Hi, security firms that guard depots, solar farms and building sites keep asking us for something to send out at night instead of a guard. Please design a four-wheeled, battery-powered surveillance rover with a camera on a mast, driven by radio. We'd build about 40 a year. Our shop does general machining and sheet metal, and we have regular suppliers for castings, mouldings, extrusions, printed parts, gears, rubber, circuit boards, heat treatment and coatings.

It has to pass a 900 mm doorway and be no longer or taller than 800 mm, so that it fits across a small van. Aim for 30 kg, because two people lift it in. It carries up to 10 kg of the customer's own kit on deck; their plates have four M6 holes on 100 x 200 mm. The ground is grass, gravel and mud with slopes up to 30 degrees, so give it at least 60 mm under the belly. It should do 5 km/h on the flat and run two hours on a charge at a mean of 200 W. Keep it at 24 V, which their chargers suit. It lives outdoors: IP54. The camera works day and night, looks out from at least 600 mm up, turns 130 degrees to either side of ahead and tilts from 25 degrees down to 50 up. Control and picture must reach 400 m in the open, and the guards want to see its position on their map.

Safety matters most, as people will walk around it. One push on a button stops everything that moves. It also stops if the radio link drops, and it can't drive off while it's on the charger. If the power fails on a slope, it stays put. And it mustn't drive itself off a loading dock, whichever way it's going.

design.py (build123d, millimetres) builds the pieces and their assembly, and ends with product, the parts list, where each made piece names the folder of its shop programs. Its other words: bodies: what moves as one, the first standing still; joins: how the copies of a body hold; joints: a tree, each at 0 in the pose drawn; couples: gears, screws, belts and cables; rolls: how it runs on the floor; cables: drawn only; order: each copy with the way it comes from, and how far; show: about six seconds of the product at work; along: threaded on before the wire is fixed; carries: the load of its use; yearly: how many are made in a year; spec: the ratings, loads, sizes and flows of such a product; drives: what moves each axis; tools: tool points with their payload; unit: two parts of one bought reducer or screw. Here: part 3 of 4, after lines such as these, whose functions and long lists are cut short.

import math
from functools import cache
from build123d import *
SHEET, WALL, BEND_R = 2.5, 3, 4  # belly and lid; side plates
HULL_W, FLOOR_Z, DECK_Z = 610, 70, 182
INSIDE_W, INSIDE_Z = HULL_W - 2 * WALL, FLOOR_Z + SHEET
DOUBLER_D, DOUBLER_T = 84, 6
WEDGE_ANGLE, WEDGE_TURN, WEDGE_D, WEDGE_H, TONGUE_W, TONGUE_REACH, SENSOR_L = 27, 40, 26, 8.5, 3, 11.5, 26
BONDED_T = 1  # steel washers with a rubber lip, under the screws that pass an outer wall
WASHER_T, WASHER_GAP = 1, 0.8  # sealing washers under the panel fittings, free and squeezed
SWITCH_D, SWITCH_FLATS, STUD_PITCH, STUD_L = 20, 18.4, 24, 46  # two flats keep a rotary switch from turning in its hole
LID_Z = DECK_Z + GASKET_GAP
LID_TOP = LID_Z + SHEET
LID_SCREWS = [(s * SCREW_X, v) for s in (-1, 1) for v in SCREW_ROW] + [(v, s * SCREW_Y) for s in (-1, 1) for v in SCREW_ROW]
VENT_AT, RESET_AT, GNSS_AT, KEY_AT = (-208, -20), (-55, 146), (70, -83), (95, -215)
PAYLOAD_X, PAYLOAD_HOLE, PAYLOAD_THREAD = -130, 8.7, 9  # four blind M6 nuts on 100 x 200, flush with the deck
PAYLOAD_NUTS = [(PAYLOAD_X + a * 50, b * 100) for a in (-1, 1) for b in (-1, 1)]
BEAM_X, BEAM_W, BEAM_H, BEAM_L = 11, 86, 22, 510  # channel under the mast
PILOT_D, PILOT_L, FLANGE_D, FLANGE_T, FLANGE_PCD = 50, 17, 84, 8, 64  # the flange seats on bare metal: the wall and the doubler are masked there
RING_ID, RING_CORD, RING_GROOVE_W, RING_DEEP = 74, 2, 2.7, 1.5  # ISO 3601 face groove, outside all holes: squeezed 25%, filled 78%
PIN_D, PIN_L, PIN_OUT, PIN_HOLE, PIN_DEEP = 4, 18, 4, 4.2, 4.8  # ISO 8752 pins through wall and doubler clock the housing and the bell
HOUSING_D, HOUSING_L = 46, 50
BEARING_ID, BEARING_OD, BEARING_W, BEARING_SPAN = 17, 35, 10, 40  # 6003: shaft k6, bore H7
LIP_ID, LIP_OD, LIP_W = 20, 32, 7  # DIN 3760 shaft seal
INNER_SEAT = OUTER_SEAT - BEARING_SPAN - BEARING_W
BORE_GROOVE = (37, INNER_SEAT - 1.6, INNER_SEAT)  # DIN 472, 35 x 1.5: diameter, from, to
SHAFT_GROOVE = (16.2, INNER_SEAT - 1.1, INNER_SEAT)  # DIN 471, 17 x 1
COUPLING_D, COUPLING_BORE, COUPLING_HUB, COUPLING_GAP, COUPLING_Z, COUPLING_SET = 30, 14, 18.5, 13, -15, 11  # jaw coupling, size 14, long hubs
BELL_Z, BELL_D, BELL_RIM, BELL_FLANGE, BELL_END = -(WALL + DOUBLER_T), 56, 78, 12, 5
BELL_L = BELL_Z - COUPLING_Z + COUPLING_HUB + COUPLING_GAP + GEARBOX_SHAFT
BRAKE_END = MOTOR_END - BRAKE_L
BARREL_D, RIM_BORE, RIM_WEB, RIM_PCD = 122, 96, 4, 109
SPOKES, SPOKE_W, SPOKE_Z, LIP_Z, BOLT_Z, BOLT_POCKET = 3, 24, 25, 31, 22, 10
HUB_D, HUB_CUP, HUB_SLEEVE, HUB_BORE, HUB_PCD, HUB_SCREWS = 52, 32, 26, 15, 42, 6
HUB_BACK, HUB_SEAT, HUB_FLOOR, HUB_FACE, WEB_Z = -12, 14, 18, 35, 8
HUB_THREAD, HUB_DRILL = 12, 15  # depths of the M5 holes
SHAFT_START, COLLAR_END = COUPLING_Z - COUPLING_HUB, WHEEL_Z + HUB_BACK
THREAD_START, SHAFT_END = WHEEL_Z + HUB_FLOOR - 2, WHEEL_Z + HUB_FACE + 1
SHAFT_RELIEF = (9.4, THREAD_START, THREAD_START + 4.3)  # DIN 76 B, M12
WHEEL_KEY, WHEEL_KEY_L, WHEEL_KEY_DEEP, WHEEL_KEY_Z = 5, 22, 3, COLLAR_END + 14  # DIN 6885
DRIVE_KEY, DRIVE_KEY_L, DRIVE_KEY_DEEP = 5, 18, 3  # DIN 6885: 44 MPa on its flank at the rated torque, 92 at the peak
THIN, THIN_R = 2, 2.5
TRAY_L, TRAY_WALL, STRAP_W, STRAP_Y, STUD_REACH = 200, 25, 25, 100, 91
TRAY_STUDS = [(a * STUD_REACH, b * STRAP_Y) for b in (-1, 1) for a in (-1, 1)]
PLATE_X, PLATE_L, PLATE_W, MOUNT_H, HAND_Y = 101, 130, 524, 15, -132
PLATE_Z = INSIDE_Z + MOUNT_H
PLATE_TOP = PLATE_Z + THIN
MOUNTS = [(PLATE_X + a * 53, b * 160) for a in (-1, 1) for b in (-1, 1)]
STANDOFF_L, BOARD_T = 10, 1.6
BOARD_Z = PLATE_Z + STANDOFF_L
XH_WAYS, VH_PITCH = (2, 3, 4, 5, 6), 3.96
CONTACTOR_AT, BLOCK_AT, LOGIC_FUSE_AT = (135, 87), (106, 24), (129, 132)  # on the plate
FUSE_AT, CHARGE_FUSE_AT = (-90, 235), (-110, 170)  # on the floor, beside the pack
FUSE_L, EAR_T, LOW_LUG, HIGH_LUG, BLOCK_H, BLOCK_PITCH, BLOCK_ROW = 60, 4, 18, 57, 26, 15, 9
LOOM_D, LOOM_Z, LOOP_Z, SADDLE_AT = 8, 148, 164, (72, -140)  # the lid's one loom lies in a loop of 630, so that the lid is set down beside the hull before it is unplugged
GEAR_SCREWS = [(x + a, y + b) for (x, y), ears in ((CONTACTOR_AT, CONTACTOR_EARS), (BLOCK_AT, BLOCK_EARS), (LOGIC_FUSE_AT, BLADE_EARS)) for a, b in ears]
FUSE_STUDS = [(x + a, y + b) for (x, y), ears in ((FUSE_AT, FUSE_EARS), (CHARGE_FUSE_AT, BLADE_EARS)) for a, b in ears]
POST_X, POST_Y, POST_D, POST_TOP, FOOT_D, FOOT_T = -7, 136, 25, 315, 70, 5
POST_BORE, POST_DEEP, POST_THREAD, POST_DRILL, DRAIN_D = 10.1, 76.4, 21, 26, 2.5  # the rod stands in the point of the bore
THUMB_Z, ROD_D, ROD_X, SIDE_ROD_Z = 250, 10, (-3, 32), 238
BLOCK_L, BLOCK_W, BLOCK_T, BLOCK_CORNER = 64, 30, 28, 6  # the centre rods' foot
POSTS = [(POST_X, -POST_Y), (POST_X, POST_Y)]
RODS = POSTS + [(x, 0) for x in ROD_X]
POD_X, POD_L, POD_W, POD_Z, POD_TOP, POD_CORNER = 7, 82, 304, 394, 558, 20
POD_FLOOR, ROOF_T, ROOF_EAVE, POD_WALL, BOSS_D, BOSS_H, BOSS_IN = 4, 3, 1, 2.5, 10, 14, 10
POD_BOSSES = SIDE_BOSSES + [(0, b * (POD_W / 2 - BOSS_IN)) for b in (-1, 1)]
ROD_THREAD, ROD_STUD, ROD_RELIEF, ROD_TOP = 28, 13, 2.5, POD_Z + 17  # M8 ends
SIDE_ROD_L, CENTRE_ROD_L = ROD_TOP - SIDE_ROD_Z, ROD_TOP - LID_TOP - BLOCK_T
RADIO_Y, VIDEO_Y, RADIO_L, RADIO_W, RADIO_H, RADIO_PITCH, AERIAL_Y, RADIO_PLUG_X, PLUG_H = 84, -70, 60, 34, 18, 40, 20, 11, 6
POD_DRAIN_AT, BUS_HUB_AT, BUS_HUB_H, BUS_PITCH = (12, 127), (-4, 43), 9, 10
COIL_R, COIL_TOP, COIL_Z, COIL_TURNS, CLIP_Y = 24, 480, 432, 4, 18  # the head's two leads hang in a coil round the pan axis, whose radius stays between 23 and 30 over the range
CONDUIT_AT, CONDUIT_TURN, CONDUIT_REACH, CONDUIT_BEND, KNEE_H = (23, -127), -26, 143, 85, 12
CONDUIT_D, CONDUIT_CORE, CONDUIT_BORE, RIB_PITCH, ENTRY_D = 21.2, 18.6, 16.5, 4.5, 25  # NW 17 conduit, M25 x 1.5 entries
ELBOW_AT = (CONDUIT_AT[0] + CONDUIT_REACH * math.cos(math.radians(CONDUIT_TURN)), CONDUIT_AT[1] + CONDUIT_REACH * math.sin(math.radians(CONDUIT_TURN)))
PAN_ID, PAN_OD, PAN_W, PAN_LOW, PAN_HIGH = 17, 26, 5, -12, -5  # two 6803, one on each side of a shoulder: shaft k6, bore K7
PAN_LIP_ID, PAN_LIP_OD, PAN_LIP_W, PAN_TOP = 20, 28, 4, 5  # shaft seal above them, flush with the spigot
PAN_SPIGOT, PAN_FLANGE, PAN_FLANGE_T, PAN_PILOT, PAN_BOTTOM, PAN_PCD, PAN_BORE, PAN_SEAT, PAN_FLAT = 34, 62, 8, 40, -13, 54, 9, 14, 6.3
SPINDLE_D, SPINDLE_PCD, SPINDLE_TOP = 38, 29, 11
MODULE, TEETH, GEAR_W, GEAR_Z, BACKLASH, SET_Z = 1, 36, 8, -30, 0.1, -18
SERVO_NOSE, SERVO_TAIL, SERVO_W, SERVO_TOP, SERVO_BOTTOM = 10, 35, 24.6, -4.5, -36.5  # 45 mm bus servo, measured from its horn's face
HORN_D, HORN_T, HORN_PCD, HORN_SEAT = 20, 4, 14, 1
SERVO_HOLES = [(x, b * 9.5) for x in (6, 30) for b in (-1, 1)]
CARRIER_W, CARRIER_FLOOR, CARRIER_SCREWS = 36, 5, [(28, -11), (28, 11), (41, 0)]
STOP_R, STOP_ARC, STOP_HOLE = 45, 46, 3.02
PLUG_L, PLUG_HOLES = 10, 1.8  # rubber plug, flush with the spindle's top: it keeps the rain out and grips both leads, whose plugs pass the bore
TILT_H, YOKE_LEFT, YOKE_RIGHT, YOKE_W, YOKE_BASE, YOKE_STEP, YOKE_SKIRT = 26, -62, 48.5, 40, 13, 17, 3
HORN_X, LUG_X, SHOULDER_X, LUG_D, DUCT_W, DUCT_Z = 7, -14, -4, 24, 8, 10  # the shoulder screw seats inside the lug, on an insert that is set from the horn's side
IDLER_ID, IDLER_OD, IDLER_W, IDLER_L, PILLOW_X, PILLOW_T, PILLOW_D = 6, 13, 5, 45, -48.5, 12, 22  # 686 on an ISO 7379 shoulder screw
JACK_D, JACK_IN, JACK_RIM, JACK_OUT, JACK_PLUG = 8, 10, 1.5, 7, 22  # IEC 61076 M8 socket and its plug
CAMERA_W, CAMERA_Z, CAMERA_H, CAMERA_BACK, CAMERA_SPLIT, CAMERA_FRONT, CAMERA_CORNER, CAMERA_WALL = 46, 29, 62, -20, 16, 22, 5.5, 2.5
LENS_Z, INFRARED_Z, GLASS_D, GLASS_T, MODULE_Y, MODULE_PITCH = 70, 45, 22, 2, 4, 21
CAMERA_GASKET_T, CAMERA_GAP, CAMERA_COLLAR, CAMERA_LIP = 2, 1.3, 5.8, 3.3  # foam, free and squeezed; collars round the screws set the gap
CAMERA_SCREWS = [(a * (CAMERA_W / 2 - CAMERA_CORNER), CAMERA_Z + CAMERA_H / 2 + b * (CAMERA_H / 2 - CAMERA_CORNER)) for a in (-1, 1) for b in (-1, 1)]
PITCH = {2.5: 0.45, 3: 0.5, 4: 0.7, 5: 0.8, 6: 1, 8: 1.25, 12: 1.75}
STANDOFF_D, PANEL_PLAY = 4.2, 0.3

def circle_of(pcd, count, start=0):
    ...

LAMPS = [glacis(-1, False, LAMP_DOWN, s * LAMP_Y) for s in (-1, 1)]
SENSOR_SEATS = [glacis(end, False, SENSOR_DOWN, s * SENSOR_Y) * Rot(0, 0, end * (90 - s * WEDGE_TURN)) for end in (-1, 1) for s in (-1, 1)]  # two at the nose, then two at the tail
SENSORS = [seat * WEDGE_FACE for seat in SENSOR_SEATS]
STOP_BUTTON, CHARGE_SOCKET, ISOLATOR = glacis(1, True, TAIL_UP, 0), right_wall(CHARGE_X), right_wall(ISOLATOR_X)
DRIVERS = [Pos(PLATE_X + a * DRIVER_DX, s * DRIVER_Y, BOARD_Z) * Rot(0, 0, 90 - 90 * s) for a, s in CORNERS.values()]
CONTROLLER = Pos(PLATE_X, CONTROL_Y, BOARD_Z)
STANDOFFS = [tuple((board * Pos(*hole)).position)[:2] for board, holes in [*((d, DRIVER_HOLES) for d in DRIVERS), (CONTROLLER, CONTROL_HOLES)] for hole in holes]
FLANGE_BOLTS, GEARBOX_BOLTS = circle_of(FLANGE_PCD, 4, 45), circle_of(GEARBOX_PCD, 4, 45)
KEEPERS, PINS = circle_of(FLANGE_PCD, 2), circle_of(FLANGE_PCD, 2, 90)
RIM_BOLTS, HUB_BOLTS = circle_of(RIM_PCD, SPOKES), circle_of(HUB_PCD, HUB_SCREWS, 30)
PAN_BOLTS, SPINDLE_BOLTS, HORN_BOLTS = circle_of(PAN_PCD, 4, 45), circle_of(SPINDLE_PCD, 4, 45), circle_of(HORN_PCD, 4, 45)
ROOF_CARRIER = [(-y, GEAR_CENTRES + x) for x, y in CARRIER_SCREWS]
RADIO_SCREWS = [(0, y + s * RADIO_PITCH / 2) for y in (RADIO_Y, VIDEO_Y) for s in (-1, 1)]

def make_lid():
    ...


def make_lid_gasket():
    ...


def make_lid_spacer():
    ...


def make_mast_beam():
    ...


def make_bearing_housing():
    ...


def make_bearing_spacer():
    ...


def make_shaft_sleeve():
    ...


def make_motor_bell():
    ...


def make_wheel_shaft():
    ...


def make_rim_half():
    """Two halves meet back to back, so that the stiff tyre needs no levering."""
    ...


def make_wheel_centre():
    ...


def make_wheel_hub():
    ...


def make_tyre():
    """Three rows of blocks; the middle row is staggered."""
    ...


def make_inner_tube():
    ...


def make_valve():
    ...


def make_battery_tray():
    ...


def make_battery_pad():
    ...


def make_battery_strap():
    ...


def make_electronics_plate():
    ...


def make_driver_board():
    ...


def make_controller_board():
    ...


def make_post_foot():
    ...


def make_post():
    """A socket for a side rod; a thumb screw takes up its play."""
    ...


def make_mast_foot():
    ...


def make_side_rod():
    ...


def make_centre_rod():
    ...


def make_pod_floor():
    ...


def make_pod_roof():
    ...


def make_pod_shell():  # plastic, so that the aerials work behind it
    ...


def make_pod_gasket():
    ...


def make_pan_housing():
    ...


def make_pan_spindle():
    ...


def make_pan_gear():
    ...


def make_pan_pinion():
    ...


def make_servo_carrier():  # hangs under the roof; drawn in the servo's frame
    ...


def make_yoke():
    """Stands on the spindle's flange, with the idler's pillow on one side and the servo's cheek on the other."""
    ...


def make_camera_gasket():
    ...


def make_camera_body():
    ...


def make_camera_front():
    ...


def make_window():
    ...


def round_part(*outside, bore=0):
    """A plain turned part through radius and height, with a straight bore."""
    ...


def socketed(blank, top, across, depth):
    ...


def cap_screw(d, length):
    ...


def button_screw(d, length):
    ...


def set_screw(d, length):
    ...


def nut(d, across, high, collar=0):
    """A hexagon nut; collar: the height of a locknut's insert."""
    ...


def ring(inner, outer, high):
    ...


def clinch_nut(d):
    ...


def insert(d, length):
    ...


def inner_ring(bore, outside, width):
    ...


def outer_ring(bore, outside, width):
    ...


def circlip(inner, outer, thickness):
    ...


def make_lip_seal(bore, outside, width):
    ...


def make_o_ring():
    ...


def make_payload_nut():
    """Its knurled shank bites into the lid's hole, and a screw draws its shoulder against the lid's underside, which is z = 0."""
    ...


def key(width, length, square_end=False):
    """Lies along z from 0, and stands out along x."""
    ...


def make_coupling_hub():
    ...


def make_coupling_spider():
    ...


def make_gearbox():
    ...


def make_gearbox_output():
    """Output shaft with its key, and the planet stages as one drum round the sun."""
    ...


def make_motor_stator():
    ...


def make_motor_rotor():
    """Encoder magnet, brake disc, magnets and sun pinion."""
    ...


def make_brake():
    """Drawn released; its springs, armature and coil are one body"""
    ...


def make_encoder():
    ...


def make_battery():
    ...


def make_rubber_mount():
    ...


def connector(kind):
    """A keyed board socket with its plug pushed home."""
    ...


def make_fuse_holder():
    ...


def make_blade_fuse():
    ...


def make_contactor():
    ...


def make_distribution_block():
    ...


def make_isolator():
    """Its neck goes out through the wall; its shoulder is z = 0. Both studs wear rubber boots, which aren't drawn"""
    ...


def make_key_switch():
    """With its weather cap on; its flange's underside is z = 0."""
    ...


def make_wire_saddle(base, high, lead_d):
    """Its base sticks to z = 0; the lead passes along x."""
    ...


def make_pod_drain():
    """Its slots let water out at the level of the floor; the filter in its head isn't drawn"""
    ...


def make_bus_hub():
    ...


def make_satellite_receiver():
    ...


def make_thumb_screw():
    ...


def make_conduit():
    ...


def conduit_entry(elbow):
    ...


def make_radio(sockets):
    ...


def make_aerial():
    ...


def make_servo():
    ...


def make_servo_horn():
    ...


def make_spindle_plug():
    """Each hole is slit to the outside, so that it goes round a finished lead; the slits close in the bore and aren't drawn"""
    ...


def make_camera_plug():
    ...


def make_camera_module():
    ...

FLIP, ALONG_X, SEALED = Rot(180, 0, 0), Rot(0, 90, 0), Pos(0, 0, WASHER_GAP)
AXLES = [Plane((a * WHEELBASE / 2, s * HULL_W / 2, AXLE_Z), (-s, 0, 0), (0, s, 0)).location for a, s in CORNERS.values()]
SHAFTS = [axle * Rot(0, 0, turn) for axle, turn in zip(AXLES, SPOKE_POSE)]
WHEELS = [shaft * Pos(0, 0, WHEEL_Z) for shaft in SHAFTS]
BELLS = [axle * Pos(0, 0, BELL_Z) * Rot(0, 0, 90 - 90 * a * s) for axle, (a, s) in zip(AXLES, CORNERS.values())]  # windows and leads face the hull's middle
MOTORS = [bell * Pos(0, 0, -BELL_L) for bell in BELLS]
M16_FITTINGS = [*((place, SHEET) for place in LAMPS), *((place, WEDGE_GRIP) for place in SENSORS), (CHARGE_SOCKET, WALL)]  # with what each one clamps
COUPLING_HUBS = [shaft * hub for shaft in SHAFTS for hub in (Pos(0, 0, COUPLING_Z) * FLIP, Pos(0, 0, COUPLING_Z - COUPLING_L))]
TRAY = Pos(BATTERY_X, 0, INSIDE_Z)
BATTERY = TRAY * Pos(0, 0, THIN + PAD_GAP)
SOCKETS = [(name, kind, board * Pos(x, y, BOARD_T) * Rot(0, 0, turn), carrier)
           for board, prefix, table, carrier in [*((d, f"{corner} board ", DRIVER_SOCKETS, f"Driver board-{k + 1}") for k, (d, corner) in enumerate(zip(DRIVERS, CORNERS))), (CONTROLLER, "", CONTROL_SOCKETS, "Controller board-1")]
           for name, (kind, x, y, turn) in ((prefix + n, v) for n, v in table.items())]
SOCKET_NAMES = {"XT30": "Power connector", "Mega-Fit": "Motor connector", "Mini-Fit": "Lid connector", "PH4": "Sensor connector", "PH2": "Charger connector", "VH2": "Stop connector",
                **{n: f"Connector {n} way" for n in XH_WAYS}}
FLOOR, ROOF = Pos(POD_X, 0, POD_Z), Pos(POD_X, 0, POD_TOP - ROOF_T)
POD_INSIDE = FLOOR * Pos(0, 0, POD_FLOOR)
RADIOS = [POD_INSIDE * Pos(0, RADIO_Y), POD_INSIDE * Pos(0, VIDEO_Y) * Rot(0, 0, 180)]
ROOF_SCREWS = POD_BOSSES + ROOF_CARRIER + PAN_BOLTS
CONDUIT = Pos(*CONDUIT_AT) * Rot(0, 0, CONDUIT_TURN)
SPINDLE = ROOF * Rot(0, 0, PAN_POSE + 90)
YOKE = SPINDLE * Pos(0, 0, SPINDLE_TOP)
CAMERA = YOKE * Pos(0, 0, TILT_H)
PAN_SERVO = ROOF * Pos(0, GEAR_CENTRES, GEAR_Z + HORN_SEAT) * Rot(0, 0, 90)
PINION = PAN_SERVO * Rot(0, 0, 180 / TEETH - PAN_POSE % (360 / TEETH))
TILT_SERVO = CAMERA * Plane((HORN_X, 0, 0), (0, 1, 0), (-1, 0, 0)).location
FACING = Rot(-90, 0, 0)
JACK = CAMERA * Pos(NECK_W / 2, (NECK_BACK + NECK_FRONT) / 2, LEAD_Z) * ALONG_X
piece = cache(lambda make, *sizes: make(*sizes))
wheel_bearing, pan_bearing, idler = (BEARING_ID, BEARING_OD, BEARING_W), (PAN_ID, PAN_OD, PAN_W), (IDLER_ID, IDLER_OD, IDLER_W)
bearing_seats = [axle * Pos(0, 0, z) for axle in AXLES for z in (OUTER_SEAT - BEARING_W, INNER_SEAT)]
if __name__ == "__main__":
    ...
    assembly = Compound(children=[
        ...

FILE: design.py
        *[place * SEALED * round_part((8, -SENSOR_L), (8, 0), (10.5, 0), (10.5, 3, 0.8), (7.5, 3), (7.5, 2.4)) for place in SENSORS],  # Drop sensor
        CHARGE_SOCKET * SEALED * round_part((8, -14), (8, 0), (10, 0), (10, 2), (9, 2), (9, 11, 1.5)),  # Charge socket-1
        *[place * Pos(0, 0, -grip) * FLIP * nut(16, 19, 3) for place, grip in M16_FITTINGS],  # Panel nut M16
        STOP_BUTTON * SEALED * round_part((9, -32), (9, -14), (11, -14), (11, 0), (14.5, 0), (14.5, 3), (11, 5), (11, 7)),  # Stop switch-1
        STOP_BUTTON * SEALED * round_part((8, 7), (8, 12), (16, 12), (16, 16), (13, 18.3), (6, 19)),  # Stop mushroom-1
        STOP_BUTTON * Pos(0, 0, -SHEET) * FLIP * nut(22, 26, 4),  # Panel nut M22-1
        *[place * ring(16, 20, WASHER_T) for place, _ in M16_FITTINGS],  # Sealing washer M16
        STOP_BUTTON * ring(22, 28, WASHER_T),  # Sealing washer M22-1
        ISOLATOR * Pos(0, 0, -WALL - WASHER_GAP) * make_isolator(),  # Isolator-1
        *[place * ring(SWITCH_D, 26, WASHER_T) for place in (ISOLATOR * Pos(0, 0, -WALL) * FLIP, Pos(*KEY_AT, LID_TOP))],  # Sealing washer M20
        *[place * nut(SWITCH_D, 24, 4) for place in (ISOLATOR, Pos(*KEY_AT, LID_Z) * FLIP)],  # Panel nut M20

        *[axle * piece(make_bearing_housing) for axle in AXLES],  # Bearing housing
        *[axle * Pos(0, 0, RING_DEEP / 2) * piece(make_o_ring) for axle in AXLES],  # Housing O-ring
        *[seat * piece(outer_ring, *wheel_bearing) for seat in bearing_seats],  # Wheel bearing outer
        *[seat * piece(inner_ring, *wheel_bearing) for seat in bearing_seats],  # Wheel bearing inner
        *[axle * Pos(0, 0, INNER_SEAT + BEARING_W) * piece(make_bearing_spacer) for axle in AXLES],  # Bearing spacer
        *[axle * Pos(0, 0, INNER_SEAT + BEARING_W) * piece(make_shaft_sleeve) for axle in AXLES],  # Shaft sleeve
        *[axle * Pos(0, 0, INNER_SEAT - 1.5) * piece(circlip, 31, BORE_GROOVE[0], 1.5) for axle in AXLES],  # Bore circlip
        *[axle * Pos(0, 0, HOUSING_L - LIP_W) * piece(make_lip_seal, LIP_ID, LIP_OD, LIP_W) for axle in AXLES],  # Lip seal
        *[shaft * piece(make_wheel_shaft) for shaft in SHAFTS],  # Wheel shaft
        *[shaft * Pos(0, 0, INNER_SEAT - 1) * piece(circlip, SHAFT_GROOVE[0], 21, 1) for shaft in SHAFTS],  # Shaft circlip
        *[shaft * Pos(COUPLING_BORE / 2 - DRIVE_KEY_DEEP, 0, SHAFT_START) * piece(key, DRIVE_KEY, DRIVE_KEY_L, True) for shaft in SHAFTS],  # Drive key
        *[shaft * Pos(HUB_BORE / 2 - WHEEL_KEY_DEEP, 0, WHEEL_KEY_Z - WHEEL_KEY_L / 2) * piece(key, WHEEL_KEY, WHEEL_KEY_L) for shaft in SHAFTS],  # Wheel key
        *[hub * piece(make_coupling_hub) for hub in COUPLING_HUBS],  # Coupling hub
        *[hub * Pos(COUPLING_BORE / 2 + DRIVE_KEY - DRIVE_KEY_DEEP + 6, 0, COUPLING_SET) * ALONG_X * piece(set_screw, 4, 6) for hub in COUPLING_HUBS],  # Coupling screw
        *[shaft * Pos(0, 0, SHAFT_START - COUPLING_GAP) * piece(make_coupling_spider) for shaft in SHAFTS],  # Coupling spider
        *[bell * piece(make_motor_bell) for bell in BELLS],  # Motor bell
        *[axle * Pos(x, y, FLANGE_T + BONDED_T) * cap_screw(4, 20) for axle in AXLES for x, y in KEEPERS],  # Keeper screw
        *[axle * Pos(x, y, FLANGE_T) * ring(6, 11, BONDED_T) for axle in AXLES for x, y in FLANGE_BOLTS],  # Bonded seal M6
        *[axle * Pos(x, y, FLANGE_T + BONDED_T) * cap_screw(6, 30) for axle in AXLES for x, y in FLANGE_BOLTS],  # Housing screw
        *[motor * piece(make_gearbox) for motor in MOTORS],  # Gearbox
        *[shaft * Pos(0, 0, BELL_Z - BELL_L) * piece(make_gearbox_output) for shaft in SHAFTS],  # Gearbox output
        *[motor * piece(make_motor_stator) for motor in MOTORS],  # Motor stator
        *[motor * make_motor_rotor() for motor in MOTORS],  # Motor rotor
        *[motor * piece(make_brake) for motor in MOTORS],  # Brake
        *[motor * Pos(0, 0, BRAKE_END) * piece(make_encoder) for motor in MOTORS],  # Encoder
        *[motor * Pos(x, y, BELL_END) * cap_screw(5, 12) for motor in MOTORS for x, y in GEARBOX_BOLTS],  # Gearbox screw

        *[wheel * piece(make_tyre) for wheel in WHEELS],  # Tyre
        *[wheel * piece(make_inner_tube) for wheel in WHEELS],  # Inner tube
        *[wheel * piece(make_valve) for wheel in WHEELS],  # Valve
        *[wheel * half * piece(make_rim_half) for wheel in WHEELS for half in (Location(), FLIP)],  # Rim half
        *[wheel * piece(make_wheel_centre) for wheel in WHEELS],  # Wheel centre
        *[wheel * Pos(x, y, BOLT_Z) * cap_screw(5, 35) for wheel in WHEELS for x, y in RIM_BOLTS],  # Rim bolt
        *[wheel * Pos(x, y, -RIM_WEB) * FLIP * nut(5, 8, 4.7, 1.5) for wheel in WHEELS for x, y in RIM_BOLTS],  # Rim nut
        *[wheel * piece(make_wheel_hub) for wheel in WHEELS],  # Wheel hub
        *[wheel * Pos(x, y, WEB_Z) * FLIP * cap_screw(5, 16) for wheel in WHEELS for x, y in HUB_BOLTS],  # Hub screw
        *[wheel * Pos(0, 0, HUB_FLOOR) * ring(13, 24, 2.5) for wheel in WHEELS],  # Wheel washer
        *[wheel * Pos(0, 0, HUB_FLOOR + 2.5) * nut(12, 18, 10.8, 3.6) for wheel in WHEELS],  # Wheel nut

        TRAY * make_battery_tray(),  # Battery tray-1
        TRAY * Pos(0, 0, THIN) * make_battery_pad(),  # Battery pad-1
        BATTERY * make_battery(),  # Battery-1
        *[TRAY * Pos(0, s * STRAP_Y, THIN) * piece(make_battery_strap) for s in (-1, 1)],  # Battery strap
        *[TRAY * Pos(x, y, 2 * THIN) * nut(5, 8, 4.7, 1.5) for x, y in TRAY_STUDS],  # Strap nut
        *[Pos(x, y, INSIDE_Z) * piece(make_rubber_mount) for x, y in MOUNTS],  # Rubber mount
        Pos(0, 0, PLATE_Z) * make_electronics_plate(),  # Electronics plate-1
        *[Pos(x, y, PLATE_TOP) * button_screw(4, 6) for x, y in MOUNTS],  # Plate screw
        *[Pos(x, y, PLATE_Z) * ring(3, STANDOFF_D, STANDOFF_L) for x, y in STANDOFFS],  # Standoff
        *[Pos(x, y, PLATE_Z) * FLIP * clinch_nut(4) for x, y in GEAR_SCREWS],  # Plate nut
        *[place * piece(make_driver_board) for place in DRIVERS],  # Driver board
        CONTROLLER * make_controller_board(),  # Controller board-1
        *[Pos(x, y, BOARD_Z + BOARD_T) * button_screw(3, 6) for x, y in STANDOFFS],  # Board screw
        *[place * connector("XT30") for _, kind, place, _ in SOCKETS if kind == "XT30"],  # Power connector
        *[place * connector("Mega-Fit") for _, kind, place, _ in SOCKETS if kind == "Mega-Fit"],  # Motor connector
        *[place * connector("Mini-Fit") for _, kind, place, _ in SOCKETS if kind == "Mini-Fit"],  # Lid connector
        *[place * connector("PH4") for _, kind, place, _ in SOCKETS if kind == "PH4"],  # Sensor connector
        *[place * connector("PH2") for _, kind, place, _ in SOCKETS if kind == "PH2"],  # Charger connector
        *[place * connector("VH2") for _, kind, place, _ in SOCKETS if kind == "VH2"],  # Stop connector
        *[place * connector(2) for _, kind, place, _ in SOCKETS if kind == 2],  # Connector 2 way
        *[place * connector(3) for _, kind, place, _ in SOCKETS if kind == 3],  # Connector 3 way
        *[place * connector(4) for _, kind, place, _ in SOCKETS if kind == 4],  # Connector 4 way
        *[place * connector(5) for _, kind, place, _ in SOCKETS if kind == 5],  # Connector 5 way
        *[place * connector(6) for _, kind, place, _ in SOCKETS if kind == 6],  # Connector 6 way
        Pos(*FUSE_AT, INSIDE_Z) * make_fuse_holder(),  # Fuse holder-1
        Pos(*CHARGE_FUSE_AT, INSIDE_Z) * make_blade_fuse(),  # Charge fuse-1
        *[Pos(x, y, INSIDE_Z + EAR_T) * nut(4, 7, 3.2, 1.8) for x, y in FUSE_STUDS],  # Fuse nut
        Pos(*CONTACTOR_AT, PLATE_TOP) * make_contactor(),  # Contactor-1
        Pos(*BLOCK_AT, PLATE_TOP) * make_distribution_block(),  # Distribution block-1
        Pos(*LOGIC_FUSE_AT, PLATE_TOP) * make_blade_fuse(),  # Logic fuse-1
        *[Pos(x, y, PLATE_TOP + EAR_T) * cap_screw(4, 10) for x, y in GEAR_SCREWS],  # Switchgear screw

        Pos(0, 0, DECK_Z) * make_lid_gasket(),  # Lid gasket-1
        Pos(0, 0, LID_Z) * make_lid(),  # Lid-1
        Pos(BEAM_X, 0, LID_Z) * make_mast_beam(),  # Mast beam-1
        *[Pos(x, y, LID_Z) * piece(make_payload_nut) for x, y in PAYLOAD_NUTS],  # Payload nut
        Pos(*SADDLE_AT, LID_Z) * Rot(0, 0, 90) * FLIP * make_wire_saddle(20, LID_Z - LOOP_Z, LOOM_D),  # Wire saddle-1
        *[Pos(x, y, DECK_Z) * piece(make_lid_spacer) for x, y in LID_SCREWS],  # Lid spacer
        *[Pos(x, y, LID_TOP) * ring(5, 11, BONDED_T) for x, y in LID_SCREWS],  # Bonded seal M5
        *[Pos(x, y, LID_TOP + BONDED_T) * button_screw(5, 12) for x, y in LID_SCREWS],  # Lid screw
        Pos(*VENT_AT, LID_TOP) * SEALED * round_part((6, -10), (6, 0), (9, 0), (9, 3), (8, 3), (8, 4.5), (9, 4.5), (9, 9, 2)),  # Vent-1
        Pos(*RESET_AT, LID_TOP) * SEALED * round_part((5, -24), (5, -10), (6, -10), (6, 0), (11, 0), (11, 2, 0.8), (4, 2), (2.5, 9), (5, 12), (5, 19, 2)),  # Reset switch-1
        Pos(*GNSS_AT, LID_TOP) * SEALED * make_satellite_receiver(),  # Satellite receiver-1
        *[place * nut(12, 15, 3) for place in (*(Pos(x, y, LID_Z) * FLIP for x, y in (VENT_AT, RESET_AT, GNSS_AT)), POD_INSIDE * Pos(*POD_DRAIN_AT))],  # Panel nut M12
        *[place * ring(12, 17, WASHER_T) for place in (*(Pos(x, y, LID_TOP) for x, y in (VENT_AT, RESET_AT, GNSS_AT)), FLOOR * Pos(*POD_DRAIN_AT) * FLIP)],  # Sealing washer M12
        Pos(*KEY_AT, LID_TOP) * SEALED * make_key_switch(),  # Key switch-1
        *[Pos(x, y, LID_TOP) * piece(make_post_foot) for x, y in POSTS],  # Post foot
        *[Pos(x, y, LID_TOP + FOOT_T) * piece(make_post) for x, y in POSTS],  # Post

        Pos(sum(ROD_X) / 2, 0, LID_TOP) * make_mast_foot(),  # Mast foot-1
        *[Pos(x, y, z) * ring(8.4, 16, 1.6) for z in (LID_Z - SHEET - 1.6, POD_Z + POD_FLOOR) for x, y in RODS],  # Mast washer
        *[Pos(x, y, LID_Z - SHEET - 1.6) * FLIP * cap_screw(8, 30) for x, y in POSTS],  # Post screw
        *[Pos(x, 0, LID_Z - SHEET - 1.6) * FLIP * cap_screw(8, 20) for x in ROD_X],  # Foot screw
        *[Pos(x, y, SIDE_ROD_Z) * piece(make_side_rod) for x, y in POSTS],  # Side rod
        *[Pos(x, 0, LID_TOP + BLOCK_T) * piece(make_centre_rod) for x in ROD_X],  # Centre rod
        *[Pos(x + ROD_D / 2 + 10, y, THUMB_Z) * ALONG_X * piece(make_thumb_screw) for x, y in POSTS],  # Thumb screw
        *[Pos(x, y, POD_Z) * FLIP * nut(8, 13, 6.8) for x, y in RODS],  # Rod nut
        *[Pos(x, y, POD_Z + POD_FLOOR + 1.6) * nut(8, 13, 6.8, 2.4) for x, y in RODS],  # Rod locknut
        CONDUIT * Pos(CONDUIT_REACH, 0, LID_TOP) * SEALED * conduit_entry(True),  # Conduit elbow-1
        *[place * ring(ENTRY_D, 30, WASHER_T) for place in (Pos(*ELBOW_AT, LID_TOP), Pos(*CONDUIT_AT, POD_Z) * FLIP)],  # Sealing washer M25
        CONDUIT * make_conduit(),  # Conduit-1
        Pos(*CONDUIT_AT, POD_Z) * Rot(0, 0, 90) * FLIP * SEALED * conduit_entry(False),  # Conduit gland-1
        *[place * nut(ENTRY_D, 30, 4) for place in (Pos(*ELBOW_AT, LID_Z) * FLIP, Pos(*CONDUIT_AT, POD_Z + POD_FLOOR) * Rot(0, 0, 90))],  # Panel nut M25

        FLOOR * make_pod_floor(),  # Pod floor-1
        FLOOR * Pos(*POD_DRAIN_AT) * FLIP * SEALED * make_pod_drain(),  # Pod drain-1
        POD_INSIDE * make_pod_shell(),  # Pod shell-1
        *[face * piece(make_pod_gasket) for face in (POD_INSIDE, ROOF * FLIP)],  # Pod gasket
        ROOF * make_pod_roof(),  # Pod roof-1
        *[end * insert(4, 6) for end in [POD_INSIDE * Pos(x, y) * FLIP for x, y in POD_BOSSES] + [ROOF * Pos(x, y) for x, y in POD_BOSSES + ROOF_CARRIER]],  # Insert M4
        *[end * button_screw(4, 10) for end in [FLOOR * Pos(x, y) * FLIP for x, y in POD_BOSSES] + [ROOF * Pos(x, y, ROOF_T + BONDED_T) for x, y in ROOF_SCREWS]],  # Pod screw
        *[seat * ring(4, 8, BONDED_T) for seat in [axle * Pos(x, y, FLANGE_T) for axle in AXLES for x, y in KEEPERS] + [ROOF * Pos(x, y, ROOF_T) for x, y in ROOF_SCREWS]],  # Bonded seal M4
        POD_INSIDE * Pos(*BUS_HUB_AT) * make_bus_hub(),  # Bus hub-1
        *[POD_INSIDE * Pos(s * COIL_R, s * CLIP_Y) * Rot(0, 0, 90) * piece(make_wire_saddle, 14, COIL_Z - POD_Z - POD_FLOOR, 3) for s in (-1, 1)],  # Lead clip
        RADIOS[0] * make_radio(1),  # Radio modem-1
        RADIOS[1] * make_radio(2),  # Video transmitter-1
        *[radio * Pos(0, AERIAL_Y, RADIO_H + 1) * piece(make_aerial) for radio in RADIOS],  # Aerial
        *[FLOOR * Pos(x, y) * FLIP * button_screw(3, 10) for x, y in RADIO_SCREWS],  # Radio screw
        ROOF * make_pan_housing(),  # Pan housing-1
        *[ROOF * Pos(0, 0, z) * piece(outer_ring, *pan_bearing) for z in (PAN_LOW, PAN_HIGH)],  # Pan bearing outer
        *[ROOF * Pos(0, 0, z) * piece(inner_ring, *pan_bearing) for z in (PAN_LOW, PAN_HIGH)],  # Pan bearing inner
        ROOF * Pos(0, 0, PAN_TOP - PAN_LIP_W) * make_lip_seal(PAN_LIP_ID, PAN_LIP_OD, PAN_LIP_W),  # Pan seal-1
        ROOF * Pos(0, STOP_R, -1) * round_part((1.5, 0, 0.3), (1.5, 8, 0.3)),  # Stop pin-1
        SPINDLE * make_pan_spindle(),  # Pan spindle-1
        YOKE * Pos(0, 0, -PLUG_L) * make_spindle_plug(),  # Spindle plug-1
        SPINDLE * make_pan_gear(),  # Pan gear-1
        SPINDLE * Pos(PAN_FLAT + 6, 0, SET_Z) * ALONG_X * piece(set_screw, 4, 6),  # Gear screw-1
        PAN_SERVO * make_servo_carrier(),  # Servo carrier-1
        *[place * piece(make_servo) for place in (PAN_SERVO, TILT_SERVO)],  # Servo
        *[place * piece(make_servo_horn) for place in (PINION, TILT_SERVO)],  # Servo horn
        *[place * Pos(x, y, SERVO_BOTTOM - wall) * FLIP * cap_screw(2.5, 10) for place, wall in ((PAN_SERVO, CARRIER_FLOOR), (TILT_SERVO, YOKE_RIGHT - HORN_X + SERVO_BOTTOM)) for x, y in SERVO_HOLES],  # Servo screw
        PINION * Pos(0, 0, -HORN_SEAT) * make_pan_pinion(),  # Pan pinion-1
        *[PINION * Pos(x, y, GEAR_W - HORN_SEAT) * cap_screw(3, 10) for x, y in HORN_BOLTS],  # Pinion screw

        YOKE * make_yoke(),  # Yoke-1
        *[YOKE * Pos(x, y, 7) * cap_screw(3, 12) for x, y in SPINDLE_BOLTS],  # Yoke screw
        CAMERA * Pos(PILLOW_X, 0, 0) * ALONG_X * outer_ring(*idler),  # Idler bearing outer-1
        CAMERA * Pos(PILLOW_X, 0, 0) * ALONG_X * inner_ring(*idler),  # Idler bearing inner-1
        CAMERA * Pos(SHOULDER_X, 0, 0) * Rot(0, -90, 0) * socketed(round_part((2.5, -9.5, 0.5), (2.5, 0), (IDLER_ID / 2 - 0.012, 0), (IDLER_ID / 2 - 0.012, IDLER_L), (5, IDLER_L), (5, IDLER_L + 4.5, 0.5)), IDLER_L + 4.5, 3, 2.5),  # Idler screw-1
        CAMERA * Pos(SHOULDER_X, 0, 0) * Rot(0, -90, 0) * insert(5, 10),  # Insert M5-1
        CAMERA * make_camera_body(),  # Camera body-1
        *[TILT_SERVO * Pos(x, y, HORN_X - LUG_X) * cap_screw(3, 25) for x, y in HORN_BOLTS],  # Neck screw
        *[CAMERA * Pos(x, CAMERA_SPLIT - CAMERA_GAP, z) * FACING * insert(3, 5) for x, z in CAMERA_SCREWS],  # Insert M3
        JACK * round_part((JACK_D / 2, -JACK_IN, 0.5), (JACK_D / 2, 0), (5, 0), (5, JACK_RIM), (JACK_D / 2, JACK_RIM), (JACK_D / 2, JACK_RIM + JACK_OUT, 0.5)),  # Camera socket-1
        JACK * Pos(0, 0, JACK_RIM) * make_camera_plug(),  # Camera plug-1
        CAMERA * Pos(0, CAMERA_SPLIT, 0) * Rot(90, 0, 0) * make_camera_gasket(),  # Camera gasket-1
        CAMERA * make_camera_front(),  # Camera front-1
        *[CAMERA * Pos(x, CAMERA_FRONT - 3, z) * FACING * cap_screw(3, 10) for x, z in CAMERA_SCREWS],  # Camera screw
        *[CAMERA * Pos(0, CAMERA_FRONT - GLASS_T, z) * FACING * piece(make_window) for z in (LENS_Z, INFRARED_Z)],  # Window
        CAMERA * Pos(0, MODULE_Y, LENS_Z) * FACING * make_camera_module(),  # Camera module-1
        *[CAMERA * Pos(x, MODULE_Y - 1.6, LENS_Z + z) * FACING * FLIP * round_part((0.2, -6.5), (1.1, -4.7), (1.1, 0), (2.1, 0), (2.1, 1.8, 0.7)) for x, z in circle_of(MODULE_PITCH * math.sqrt(2), 4, 45)],  # Module screw
        CAMERA * Pos(0, CAMERA_SPLIT - CAMERA_LIP, INFRARED_Z) * FACING * round_part((10.5, -3), (10.5, 0), (9, 0), (9, 6.5, 1)),  # Infrared lamp-1
    ])


# ======== Product
def copies(piece, count, start=0):
    return [f"{piece}-{start + n + 1}" for n in range(count)]


def of_corner(k, **counts):
    """The copies of these pieces at one wheel."""
    return [name for piece, count in counts.items() for name in copies(piece.replace("_", " "), count, k * count)]


def made(material, finish, *names, **more):
    return {name: {"folder": name.lower().replace(" ", "_"), "material": material, "finish": finish, **more} for name in names}


def unit(name, finish, material, grams, *threads, **more):
    return {"bought": name, "finish": finish, "material": material, "grams": grams, **({"threads": list(threads)} if threads else {}), **more}


def thread(d, start, end, male=False, pitch=None):
    start, end = [(0, 0, p) if isinstance(p, (int, float)) else p for p in (start, end)]
    return {"male": male, "d": d, "pitch": pitch or PITCH[d], "from": list(start), "to": list(end)}


def tapped(d, places, start, end):
    return [thread(d, (x, y, start), (x, y, end)) for x, y in places]


def put(names, way=None, travel=20, **more):
    return {"put": [names] if isinstance(names, str) else list(names), **({"from": [round(v, 4) for v in way], "travel": travel} if way else {}), **more}


def group(name, *steps):
    return {"group": name, "steps": list(steps)}


def out_of(place, sign=1):
    return Plane(place).z_dir * sign


ABOVE, BELOW = (0, 0, 1), (0, 0, -1)
BOARDS, WALLS = [*copies("Driver board", 4), "Controller board-1"], ["Side plate-1", "Switch plate-1"]
RIM_SCREWS, ROOF_SEALS = len(POD_BOSSES), copies("Bonded seal M4", len(ROOF_SCREWS), 4 * len(KEEPERS))
LOOK, TILT_AXIS = Plane(CAMERA).y_dir, Plane(CAMERA).x_dir
HULL_BLUE, DARK, STAINLESS = "#123361 paint", "#1b2028 plastic", "stainless steel 304"
GEARMOTOR = "planetary gearbox 25:1 with brushless motor 24 V 150 W 3000 rpm, Hall sensors, thermistor, spring-applied brake 0.5 N m and two-channel encoder"
SERVO = "bus servo 12 V 2.9 N m with magnetic encoder and current limit, IP66"
TYRE = "pneumatic tyre 10 x 3.00-5, block tread, with inner tube and TR87 valve"
LAMP, STOP = "LED flood lamp 12 V 2 W, 120 degrees, panel mount IP67", "low emergency stop button 22 mm, latching, normally closed, 24 V 3 A, IP65"
FASTENERS = {
    "Deck nut": "CLINCH M5", "Plate nut": "CLINCH M4", "Tray stud": "STUD M5x15", "Mount stud": "STUD M4x8", "Fuse stud": "STUD M4x15", "Standoff": "STANDOFF M3x10", "Insert M3": "INSERT M3x5", "Insert M4": "INSERT M4x6", "Insert M5": "INSERT M5x10",
    "Wheel bearing outer": "BEARING 6003", "Wheel bearing inner": "BEARING 6003", "Housing O-ring": f"ORING {RING_ID}x{RING_CORD}", "Fuse nut": "ISO10511 M4",
    "Coupling screw": "ISO4026 M4x6", "Gear screw": "ISO4026 M4x6", "Gearbox screw": "ISO4762 M5x12", "Strap nut": "ISO7040 M5", "Plate screw": "ISO7380 M4x6", "Board screw": "ISO7380 M3x6",
    "Switchgear screw": "ISO4762 M4x10", "Mast washer": "ISO7089 M8", "Post screw": "ISO4762 M8x30", "Foot screw": "ISO4762 M8x20", "Rod locknut": "ISO7040 M8", "Pinion screw": "ISO4762 M3x10", "Module screw": "TAPPING 2.2x6.5"}
# What stands in the weather is stainless; the pan and idler bearings are sealed on both sides (2RS).
BRIGHT_FASTENERS = {"Housing screw": "ISO4762 M6x30", "Keeper screw": "ISO4762 M4x20", "Rim bolt": "ISO4762 M5x35", "Rim nut": "ISO7040 M5", "Hub screw": "ISO4762 M5x16", "Stop pin": "ISO2338 3x8",
                    "Pan bearing outer": "BEARING 6803", "Pan bearing inner": "BEARING 6803", "Idler bearing outer": "BEARING 686", "Idler bearing inner": "BEARING 686"}
BLACK_FASTENERS = {"Wheel washer": "ISO7089 M12", "Wheel nut": "ISO7040 M12", "Lid screw": "ISO7380 M5x12", "Rod nut": "ISO4032 M8", "Pod screw": "ISO7380 M4x10", "Radio screw": "ISO7380 M3x10",
                   "Servo screw": "ISO4762 M2.5x10", "Yoke screw": "ISO4762 M3x12", "Neck screw": "ISO4762 M3x25", "Camera screw": "ISO4762 M3x10"}


def corner_joins(k):
    housing, shaft = f"Bearing housing-{k + 1}", f"Wheel shaft-{k + 1}"
    yield [f"Doubler-{k + 1}", WALLS[k % 2], "weld"]  # stitched TIG fillets, lined up by a mandrel in the bores and setting pins in the pins' holes
    yield from ([name, plate, "press"] for name in of_corner(k, Locating_pin=2) for plate in (WALLS[k % 2], f"Doubler-{k + 1}"))
    yield [f"Lip seal-{k + 1}", housing, "press"]
    yield from ([name, shaft, "press"] for name in of_corner(k, Wheel_bearing_inner=2))
    yield from ([f"Tyre-{k + 1}", name, "press"] for name in of_corner(k, Rim_half=2))  # the beads are held on their seats by the air, 2 bar at most
    yield [f"Bore circlip-{k + 1}", housing, "snap"]
    yield [f"Shaft circlip-{k + 1}", shaft, "snap"]
    yield [f"Valve-{k + 1}", f"Inner tube-{k + 1}", "glue"]  # vulcanised on


def axle_steps(k):
    one, out, inward, key_side = (lambda piece: f"{piece}-{k + 1}"), out_of(AXLES[k]), out_of(AXLES[k], -1), Plane(SHAFTS[k]).x_dir
    first, second = (lambda piece: f"{piece}-{2 * k + 1}"), (lambda piece: f"{piece}-{2 * k + 2}")
    yield group(f"axle {k + 1}", put(one("Bearing housing")), put([first("Wheel bearing outer"), first("Wheel bearing inner")], inward, 60), put(one("Bearing spacer"), inward, 55), put(one("Shaft sleeve"), inward, 55),
                put([second("Wheel bearing outer"), second("Wheel bearing inner")], inward), put(one("Bore circlip"), inward, 10), put(one("Lip seal"), out, 10), put(one("Wheel shaft"), out, 85),
                put(one("Shaft circlip"), inward), put(one("Drive key"), inward), put(one("Wheel key"), key_side, 10), put(first("Coupling hub"), inward, 15), put(first("Coupling screw"), key_side, 10), put(one("Housing O-ring"), inward, 50))
    yield put(of_corner(k, Locating_pin=2), out)
    yield put(f"@axle {k + 1}", out, 50)
    yield put(of_corner(k, Bonded_seal_M4=2), out, 10)
    yield put(of_corner(k, Keeper_screw=2), out, 25)


def drive_steps(k):
    one, out, toward_middle = (lambda piece: f"{piece}-{k + 1}"), out_of(AXLES[k]), Plane(MOTORS[k]).x_dir
    yield group(f"drive {k + 1}", put(of_corner(k, Gearbox=1, Gearbox_output=1, Motor_stator=1, Motor_rotor=1, Brake=1, Encoder=1)), put(f"Coupling hub-{2 * k + 2}", out, 15),
                put(f"Coupling screw-{2 * k + 2}", Plane(SHAFTS[k]).x_dir, 10), put(one("Coupling spider"), out, 15), put(one("Motor bell"), out, 50), put(of_corner(k, Gearbox_screw=4), out, 55))
    yield put(f"@drive {k + 1}", path=[list(out * -38), list(toward_middle * 52 + Vector(0, 0, 25)), [0, 0, 80]])
    yield put(of_corner(k, Bonded_seal_M6=4), out, 10)
    yield put(of_corner(k, Housing_screw=4), out, 35)


def wheel_steps(k):
    one, out, inward = (lambda piece: f"{piece}-{k + 1}"), out_of(AXLES[k]), out_of(AXLES[k], -1)
    yield group(f"wheel {k + 1}", put(of_corner(k, Tyre=1, Inner_tube=1, Valve=1)), put(f"Rim half-{2 * k + 1}", out, 45), put(f"Rim half-{2 * k + 2}", inward, 45), put(one("Wheel centre"), out, 45),
                put(of_corner(k, Rim_bolt=3), out, 55), put(of_corner(k, Rim_nut=3), inward, 35), put(one("Wheel hub"), out, 55), put(of_corner(k, Hub_screw=6), inward, 65))
    yield put(f"@wheel {k + 1}", out, 80)
    yield put(one("Wheel washer"), out, 25)
    yield put(one("Wheel nut"), out, 25)


def panel_steps():
    from_inside = lambda place, back, way: {"path": [list(out_of(place, -back)), way, [0, 0, 80]]}
    for k, seat in enumerate(SENSOR_SEATS):
        yield put(f"Sensor wedge-{k + 1}", out_of(seat), 10)
        yield put(f"Sensor wedge-{k + 1 + len(SENSOR_SEATS)}", **from_inside(seat, 20, [-math.copysign(80, seat.position.X), 0, 0]))
    fittings = [["Flood lamp-1", "Lamp lens-1"], ["Flood lamp-2", "Lamp lens-2"], *([name] for name in copies("Drop sensor", 4)), ["Charge socket-1"], ["Stop switch-1", "Stop mushroom-1"]]
    for names, size, place, back in zip(fittings, [*copies("M16", 7), "M22-1"], (*LAMPS, *SENSORS, CHARGE_SOCKET, STOP_BUTTON), (36, 36, 10, 10, 10, 10, 55, 36)):
        yield put(f"Sealing washer {size}", out_of(place), 10)
        yield put(names, out_of(place), 35)
        yield put(f"Panel nut {size}", **from_inside(place, back, [-math.copysign(70, place.position.X), 0, 0]))
    yield group("isolator", put("Isolator-1"), put("Sealing washer M20-1", out_of(ISOLATOR), 30))
    yield put("@isolator", **from_inside(ISOLATOR, 70, [10, 0, 0]))
    yield put("Panel nut M20-1", out_of(ISOLATOR), 30)


def socket_names():
    counts = dict.fromkeys(SOCKET_NAMES, 0)
    for _, kind, _, board in SOCKETS:
        counts[kind] += 1
        yield f"{SOCKET_NAMES[kind]}-{counts[kind]}", board


def board_group(board):
    return group(board, put(board), put([name for name, carrier in socket_names() if carrier == board], ABOVE))


CAMERA_STEPS = [
    group("camera front", put("Camera front-1"), put(copies("Window", 2), LOOK, 5), put(["Camera module-1", "Infrared lamp-1"], -LOOK), put(copies("Module screw", 4), -LOOK, 10)),
    group("camera", put("Camera body-1"), put(copies("Insert M3", 4), LOOK, 10), put("Insert M5-1", TILT_AXIS, 20), put("Camera socket-1", TILT_AXIS, 15), put("Camera gasket-1", LOOK, 10),
          put("@camera front", LOOK, 25), put(copies("Camera screw", 4), LOOK, 15),
          put(["Servo-2", "Servo horn-2"], TILT_AXIS, 20), put(copies("Neck screw", 4), -TILT_AXIS, 30))]
ROOF_STEPS = [
    group("pan servo", put(["Servo-1", "Servo horn-1"]), put("Pan pinion-1", ABOVE, 10), put(copies("Pinion screw", 4), ABOVE, 15)),
    group("pan drive", put("Servo carrier-1"), put(copies("Insert M4", 3, 2 * RIM_SCREWS), ABOVE, 10), put("@pan servo", (0, -1, 0), 50), put(copies("Servo screw", 4), BELOW, 10)),
    group("pan bearing", put("Pan housing-1"), put(["Pan bearing outer-2", "Pan bearing inner-2"], ABOVE, 15), put("Pan seal-1", ABOVE, 10)),
    *CAMERA_STEPS,
    group("head", put("Pod roof-1"), put("Stop pin-1", ABOVE, 10), put("@pan bearing", BELOW, 10), put(ROOF_SEALS[RIM_SCREWS:], ABOVE, 10), put(copies("Pod screw", 4, 2 * RIM_SCREWS + 3), ABOVE, 15),
          # An anvil in the empty lower seat backs the upper bearing's inner ring as the spindle is pressed in. The lower bearing follows, pushed on both rings, with the spindle's flange and the roof on the anvil.
          put("Pan spindle-1", ABOVE, 35), put(["Pan bearing outer-1", "Pan bearing inner-1"], BELOW, 25), put("Spindle plug-1", ABOVE, 25), put("Pan gear-1", BELOW, 25),
          put("Gear screw-1", TILT_AXIS, 10), put("@pan drive", BELOW, 30), put(copies("Pod screw", 3, 2 * RIM_SCREWS), ABOVE, 15), put("Yoke-1", ABOVE, 10), put(copies("Yoke screw", 4), ABOVE, 25),
          put(["Idler bearing outer-1", "Idler bearing inner-1"], -TILT_AXIS, 20), put("@camera", ABOVE, 40), put(copies("Servo screw", 4, 4), TILT_AXIS, 10), put("Idler screw-1", -TILT_AXIS, 65),
          put("Camera plug-1", TILT_AXIS, 10))]
LID_STEPS = [
    group("pod", put("Pod floor-1"), put(["Sealing washer M25-2", "Sealing washer M12-4"], BELOW), put(["Conduit gland-1", "Pod drain-1"], BELOW, 15), put(["Panel nut M25-2", "Panel nut M12-4"], ABOVE, 10),
          put(["Radio modem-1", "Video transmitter-1", "Bus hub-1", *copies("Lead clip", 2)], ABOVE), put(copies("Radio screw", 4), BELOW, 15), put(copies("Aerial", 2), ABOVE, 10)),
    group("shell", put("Pod shell-1"), put([*copies("Insert M4", RIM_SCREWS), "Pod gasket-1"], BELOW, 10), put([*copies("Insert M4", RIM_SCREWS, RIM_SCREWS), "Pod gasket-2"], ABOVE, 10)),
    *ROOF_STEPS,
    # Shell and head go on last as one hood. Its three leads reach with it held 100 above the open floor, where a finger gets at every socket.
    group("hood", put("@shell"), put("@head", ABOVE, 80), put(ROOF_SEALS[:RIM_SCREWS], ABOVE, 10), put(copies("Pod screw", RIM_SCREWS, RIM_SCREWS), ABOVE, 15)),
    group("welded lid", put("Lid-1"), put(copies("Payload nut", 4), BELOW), put("Mast beam-1", BELOW)),
    group("lid", put("@welded lid"), put("Wire saddle-1", BELOW), put([*copies("Sealing washer M12", 3), "Sealing washer M20-2", "Sealing washer M25-1"], ABOVE),
          put(["Vent-1", "Reset switch-1", "Satellite receiver-1", "Key switch-1", "Conduit elbow-1"], ABOVE, 30), put([*copies("Panel nut M12", 3), "Panel nut M20-2", "Panel nut M25-1"], BELOW, 25),
          put([*copies("Post foot", 2), "Mast foot-1"], ABOVE), put(copies("Post", 2), ABOVE), put(copies("Mast washer", 4), BELOW),
          put([*copies("Post screw", 2), *copies("Foot screw", 2)], BELOW, 35), put([*copies("Side rod", 2), *copies("Centre rod", 2)], ABOVE, 85), put(copies("Thumb screw", 2), (1, 0, 0), 10), put(copies("Rod nut", 4), ABOVE, 30),
          put("Conduit-1", (Plane(CONDUIT).z_dir - Plane(CONDUIT).x_dir).normalized(), 16), put("@pod", ABOVE, 25), put(copies("Mast washer", 4, 4), ABOVE), put(copies("Rod locknut", 4), ABOVE),
          put("@hood", ABOVE, 130), *(put(name, BELOW, 15) for name in copies("Pod screw", RIM_SCREWS)))]

product = {
    "name": "Four-wheeled surveillance rover",
    "yearly": 40,
    "pieces": {
        **made("aluminium 5052-H32", HULL_BLUE, "Belly", "Side plate", "Switch plate"),
        **made("aluminium 5052-H32", HULL_BLUE, "Doubler", threads=tapped(4, KEEPERS, DOUBLER_T, 0)),
        **made("aluminium 6063-T6", HULL_BLUE, "Cross member"),
        **made("aluminium 5052-H32", HULL_BLUE, "Lid", "Mast beam", "Post foot"),
        **made("aluminium 5052-H32", "black paint", "Pod floor", "Pod roof"),
        **made("aluminium 5052-H32", "aluminium", "Battery tray", "Battery strap", "Electronics plate", "Lid spacer"),
        **made("foam", "black foam", "Lid gasket", "Battery pad", "Pod gasket", "Camera gasket"),
        **made("aluminium 6061-T6", "black anodised", "Bearing housing"),
        **made("aluminium 6061-T6", "aluminium", "Bearing spacer", "Shaft sleeve", "Rim half"),
        **made("aluminium 6061-T6", "aluminium", "Motor bell", threads=tapped(6, FLANGE_BOLTS, 0, -BELL_FLANGE)),
        **made("alloy steel 42CrMo4", "blackened steel", "Wheel shaft", threads=[thread(12, SHAFT_RELIEF[2], SHAFT_END, True)]),  # bought quenched and tempered
        **made("aluminium 7075-T6", "aluminium", "Wheel hub", threads=tapped(5, HUB_BOLTS, HUB_SEAT, HUB_SEAT + HUB_THREAD)),
        **made("aluminium 6061-T6", "#b3121b paint", "Wheel centre"),
        **made("aluminium 6061-T6", "black anodised", "Post", threads=[thread(8, 0, POST_THREAD), thread(5, (POST_D / 2, 0, THUMB_Z - LID_TOP - FOOT_T), (POST_BORE / 2, 0, THUMB_Z - LID_TOP - FOOT_T))]),
        **made("aluminium 6061-T6", "aluminium", "Mast foot", threads=tapped(8, [(x - sum(ROD_X) / 2, 0) for x in ROD_X], 0, BLOCK_T)),
        **made(STAINLESS, "black paint", "Side rod", threads=[thread(8, SIDE_ROD_L - ROD_THREAD + ROD_RELIEF, SIDE_ROD_L, True)]),
        **made(STAINLESS, "black paint", "Centre rod", threads=[thread(8, -ROD_STUD, -ROD_RELIEF, True), thread(8, CENTRE_ROD_L - ROD_THREAD + ROD_RELIEF, CENTRE_ROD_L, True)]),
        **made("aluminium 6061-T6", "black anodised", "Pan housing", threads=tapped(4, PAN_BOLTS, 0, -PAN_FLANGE_T)),
        **made("aluminium 6061-T6", "black anodised", "Pan spindle", threads=tapped(3, SPINDLE_BOLTS, SPINDLE_TOP, PAN_TOP + 1)),
        **made("brass C360", "brass", "Pan gear", threads=[thread(4, (13, 0, SET_Z), (PAN_SEAT / 2, 0, SET_Z))]),
        **made("steel C45", "blackened steel", "Pan pinion"),
        **made("PA12", "#111111 plastic", "Pod shell", "Servo carrier", "Sensor wedge"),
        **made("PA12", "#1c2740 plastic", "Yoke", "Camera body", "Camera front"),
        **made("FR4", "green", "Driver board", "Controller board"),
        **{name: {"bought": standard} for name, standard in FASTENERS.items()},
        **{name: {"bought": standard, "finish": "stainless steel", "material": STAINLESS} for name, standard in BRIGHT_FASTENERS.items()},
        **{name: {"bought": standard, "finish": "blackened steel", "material": STAINLESS} for name, standard in BLACK_FASTENERS.items()},
        **{f"Panel nut M{d}": unit(f"panel nut M{d} x {pitch}", finish, "PA6", d / 8, thread(d, 0, high, pitch=pitch))
           for d, pitch, high, finish in ((12, 1, 3, DARK), (16, 1, 3, DARK), (20, 1.5, 4, DARK), (22, 1, 4, DARK), (25, 1.5, 4, DARK))},
        **{f"Sealing washer M{d}": unit(f"flat sealing washer M{d} x {WASHER_T} NBR", "black rubber", "rubber NBR", d / 80) for d in (12, 16, 20, 22, 25)},
        **{f"Bonded seal M{d}": unit(f"bonded seal M{d}, stainless washer with NBR lip", "blackened steel", STAINLESS, d / 10) for d in (4, 5, 6)},  # the lip keeps it on its screw, and isn't drawn
        "Flood lamp": unit(LAMP, DARK, "aluminium", 12, thread(16, 0, -12, True, 1)),
        "Lamp lens": unit(LAMP, "clear", "PC", 1),
        "Drop sensor": unit("infrared time-of-flight distance sensor, 8 x 8 zones over 60 degrees, 60 Hz, 5 V 0.3 W, panel mount IP67", DARK, "PBT-GF30", 10, thread(16, 0, -SENSOR_L, True, 1)),
        "Charge socket": unit("charge socket 29.4 V 5 A, four poles (plus, minus, two pilot pins), with sealing cap, IP67", DARK, "PA6", 15, thread(16, 0, -14, True, 1)),
        "Stop switch": unit(STOP, "yellow plastic", "PA6", 35, thread(22, 0, -14, True, 1)),
        "Stop mushroom": unit(STOP, "red plastic", "PA6", 8),
        "Bore circlip": unit("DIN 472 circlip 35 x 1.5", "blackened steel", "spring steel", 3.5, flexible=True),
        "Shaft circlip": unit("DIN 471 circlip 17 x 1", "blackened steel", "spring steel", 1, flexible=True),
        "Lip seal": unit("DIN 3760 shaft seal 20 x 32 x 7 NBR", "black rubber", "rubber NBR", 5),
        "Pan seal": unit("springless shaft seal 20 x 28 x 4 NBR", "black rubber", "rubber NBR", 2),
        "Locating pin": unit(f"ISO 8752 spring pin {PIN_D} x {PIN_L}", "stainless steel", STAINLESS, 1.1),  # its slot isn't drawn
        "Payload nut": unit("blind self-clinching nut M6", "blackened steel", STAINLESS, 4, thread(6, SHEET, SHEET - PAYLOAD_THREAD)),
        "Drive key": unit("DIN 6885 key AB 5 x 5 x 18", "steel", "steel C45", 3.4),
        "Wheel key": unit("DIN 6885 key A 5 x 5 x 22", "steel", "steel C45", 4),
        "Coupling hub": unit("jaw coupling hub, size 14, long, bore 14 with keyway", "steel", "steel C45", 90, thread(4, (COUPLING_D / 2, 0, COUPLING_SET), (COUPLING_BORE / 2 + 2.3, 0, COUPLING_SET))),
        "Coupling spider": unit("jaw coupling spider, size 14, 64 Shore D, 16 N m rated, 32 N m peak", "green plastic", "TPU", 5),
        "Gearbox": unit(GEARMOTOR, "steel", "steel", 450, *tapped(5, GEARBOX_BOLTS, 0, -10)),
        "Gearbox output": unit(GEARMOTOR, "steel", "steel", 180),
        "Motor stator": unit(GEARMOTOR, "black paint", "steel", 850),
        "Motor rotor": unit(GEARMOTOR, "steel", "steel", 250),
        "Brake": unit(GEARMOTOR, "black paint", "steel", 200),
        "Encoder": unit(GEARMOTOR, DARK, "PBT-GF30", 20),
        "Tyre": unit(TYRE, "#303234 rubber", "rubber NR", 760),
        "Inner tube": unit(TYRE, "black rubber", "rubber", 150),
        "Valve": unit(TYRE, "chrome", "brass", 10),
        "Battery": unit("lithium-ion pack 24 V 20 Ah, 70 A peak, with protection board and thermistor", "#2a62c9 plastic", "PVC", 3300),
        "Rubber mount": unit("rubber mount 15 x 15, M4 both ends", "black rubber", "rubber NR", 7, thread(4, 0, 6.5), thread(4, MOUNT_H, MOUNT_H - 5)),
        "Power connector": unit("XT30 board connector with plug, 30 A peak", "yellow plastic", "PA6", 2),
        "Motor connector": unit("Mega-Fit 6 way board connector with plug, two contacts of 23 A to a phase", DARK, "PA6", 8),
        "Lid connector": unit("Mini-Fit 16 way board connector with latching plug, 7 A", "white plastic", "PA6", 9),
        "Sensor connector": unit("JST PH 4 way board connector with plug, 2 A", "white plastic", "PA6", 0.7),
        "Charger connector": unit("JST PH 2 way board connector with plug, 2 A", "white plastic", "PA6", 0.4),
        "Stop connector": unit("JST VH 2 way board connector with latching plug, 10 A", "white plastic", "PA6", 1.5),
        **{SOCKET_NAMES[n]: unit(f"JST XH {n} way board connector with plug, 3 A", "white plastic", "PA6", 0.3 * n) for n in XH_WAYS},
        "Fuse holder": unit("MIDI fuse 60 A 32 V in its holder", DARK, "PA6-GF30 V0", 45),
        "Contactor": unit("sealed contactor 100 A, coil 24 V 0.2 A", DARK, "PA6-GF30 V0", 190),
        "Distribution block": unit("distribution block 100 A 32 V with negative bus and four 20 A blade fuses", "grey plastic", "PA6-GF30 V0", 120),
        "Logic fuse": unit("blade fuse 5 A 32 V in its holder", DARK, "PA6-GF30 V0", 12),
        "Charge fuse": unit("blade fuse 7.5 A 32 V in its holder", DARK, "PA6-GF30 V0", 12),
        "Wire saddle": unit("self-adhesive standoff cable clamp for 8 mm", "white plastic", "PA6", 3),
        "Lead clip": unit("self-adhesive standoff cable clamp for 3 mm", "white plastic", "PA6", 1.5),
        "Bus hub": unit("self-adhesive three-way hub for bus servos, 12 V 3 A, with plugs", "white plastic", "PA6", 4),
        "Isolator": unit("battery isolator switch 100 A 48 V, panel mount IP65", DARK, "PA6-GF30 V0", 110, thread(20, 0, 10, True, 1.5)),
        "Key switch": unit("key switch 24 V 3 A with weather cap, panel mount IP65", DARK, "PA6", 30, thread(SWITCH_D, 0, -10, True, 1.5)),
        "Vent": unit("membrane vent plug M12 IP67", DARK, "PA6", 4, thread(12, 0, -10, True, 1)),
        "Pod drain": unit("breather drain M12 IP66", DARK, "PA6", 3, thread(12, 0, -10, True, 1)),
        "Reset switch": unit("momentary toggle switch 3.3 V 1 A with sealing boot, IP67", DARK, "PA6", 14, thread(12, 0, -10, True, 1)),
        "Satellite receiver": unit("GNSS receiver with patch aerial, 5 V 0.3 W, stud mount IP67", "#1c2740 plastic", "ASA", 25, thread(12, 0, -10, True, 1)),
        "Thumb screw": unit("knurled thumb screw M5 x 10 with locking patch", "blackened steel", STAINLESS, 9, thread(5, 0, -10, True)),
        "Conduit": unit("corrugated conduit NW 17, polyamide", DARK, "PA6", 15, flexible=True),
        "Conduit elbow": unit("conduit elbow 45 degrees, NW 17, M25 x 1.5, IP66", DARK, "PA6", 16, thread(ENTRY_D, 0, -10, True, 1.5)),
        "Conduit gland": unit("conduit gland, NW 17, M25 x 1.5, IP66", DARK, "PA6", 10, thread(ENTRY_D, 0, -10, True, 1.5)),
        **{name: unit(rating, "aluminium", "aluminium", 55, *tapped(3, [(0, s * RADIO_PITCH / 2) for s in (-1, 1)], 0, 8), thread(6.35, (0, AERIAL_Y, RADIO_H), (0, AERIAL_Y, RADIO_H + 7), True, 0.7))
           for name, rating in (("Radio modem", "radio modem 865 MHz 5 V 1.5 W, range 1 km"), ("Video transmitter", "video transmitter 5.8 GHz 12 V 3 W, range 1 km"))},
        "Aerial": unit("whip aerial with SMA plug", DARK, "TPU", 10, thread(6.35, 0, 6, pitch=0.7)),
        "Servo": unit(SERVO, DARK, "PA6-GF30", 50, *tapped(2.5, SERVO_HOLES, SERVO_BOTTOM, SERVO_BOTTOM + 6)),
        "Servo horn": unit(SERVO, "aluminium", "aluminium", 5, *tapped(3, HORN_BOLTS, 0, -HORN_T)),
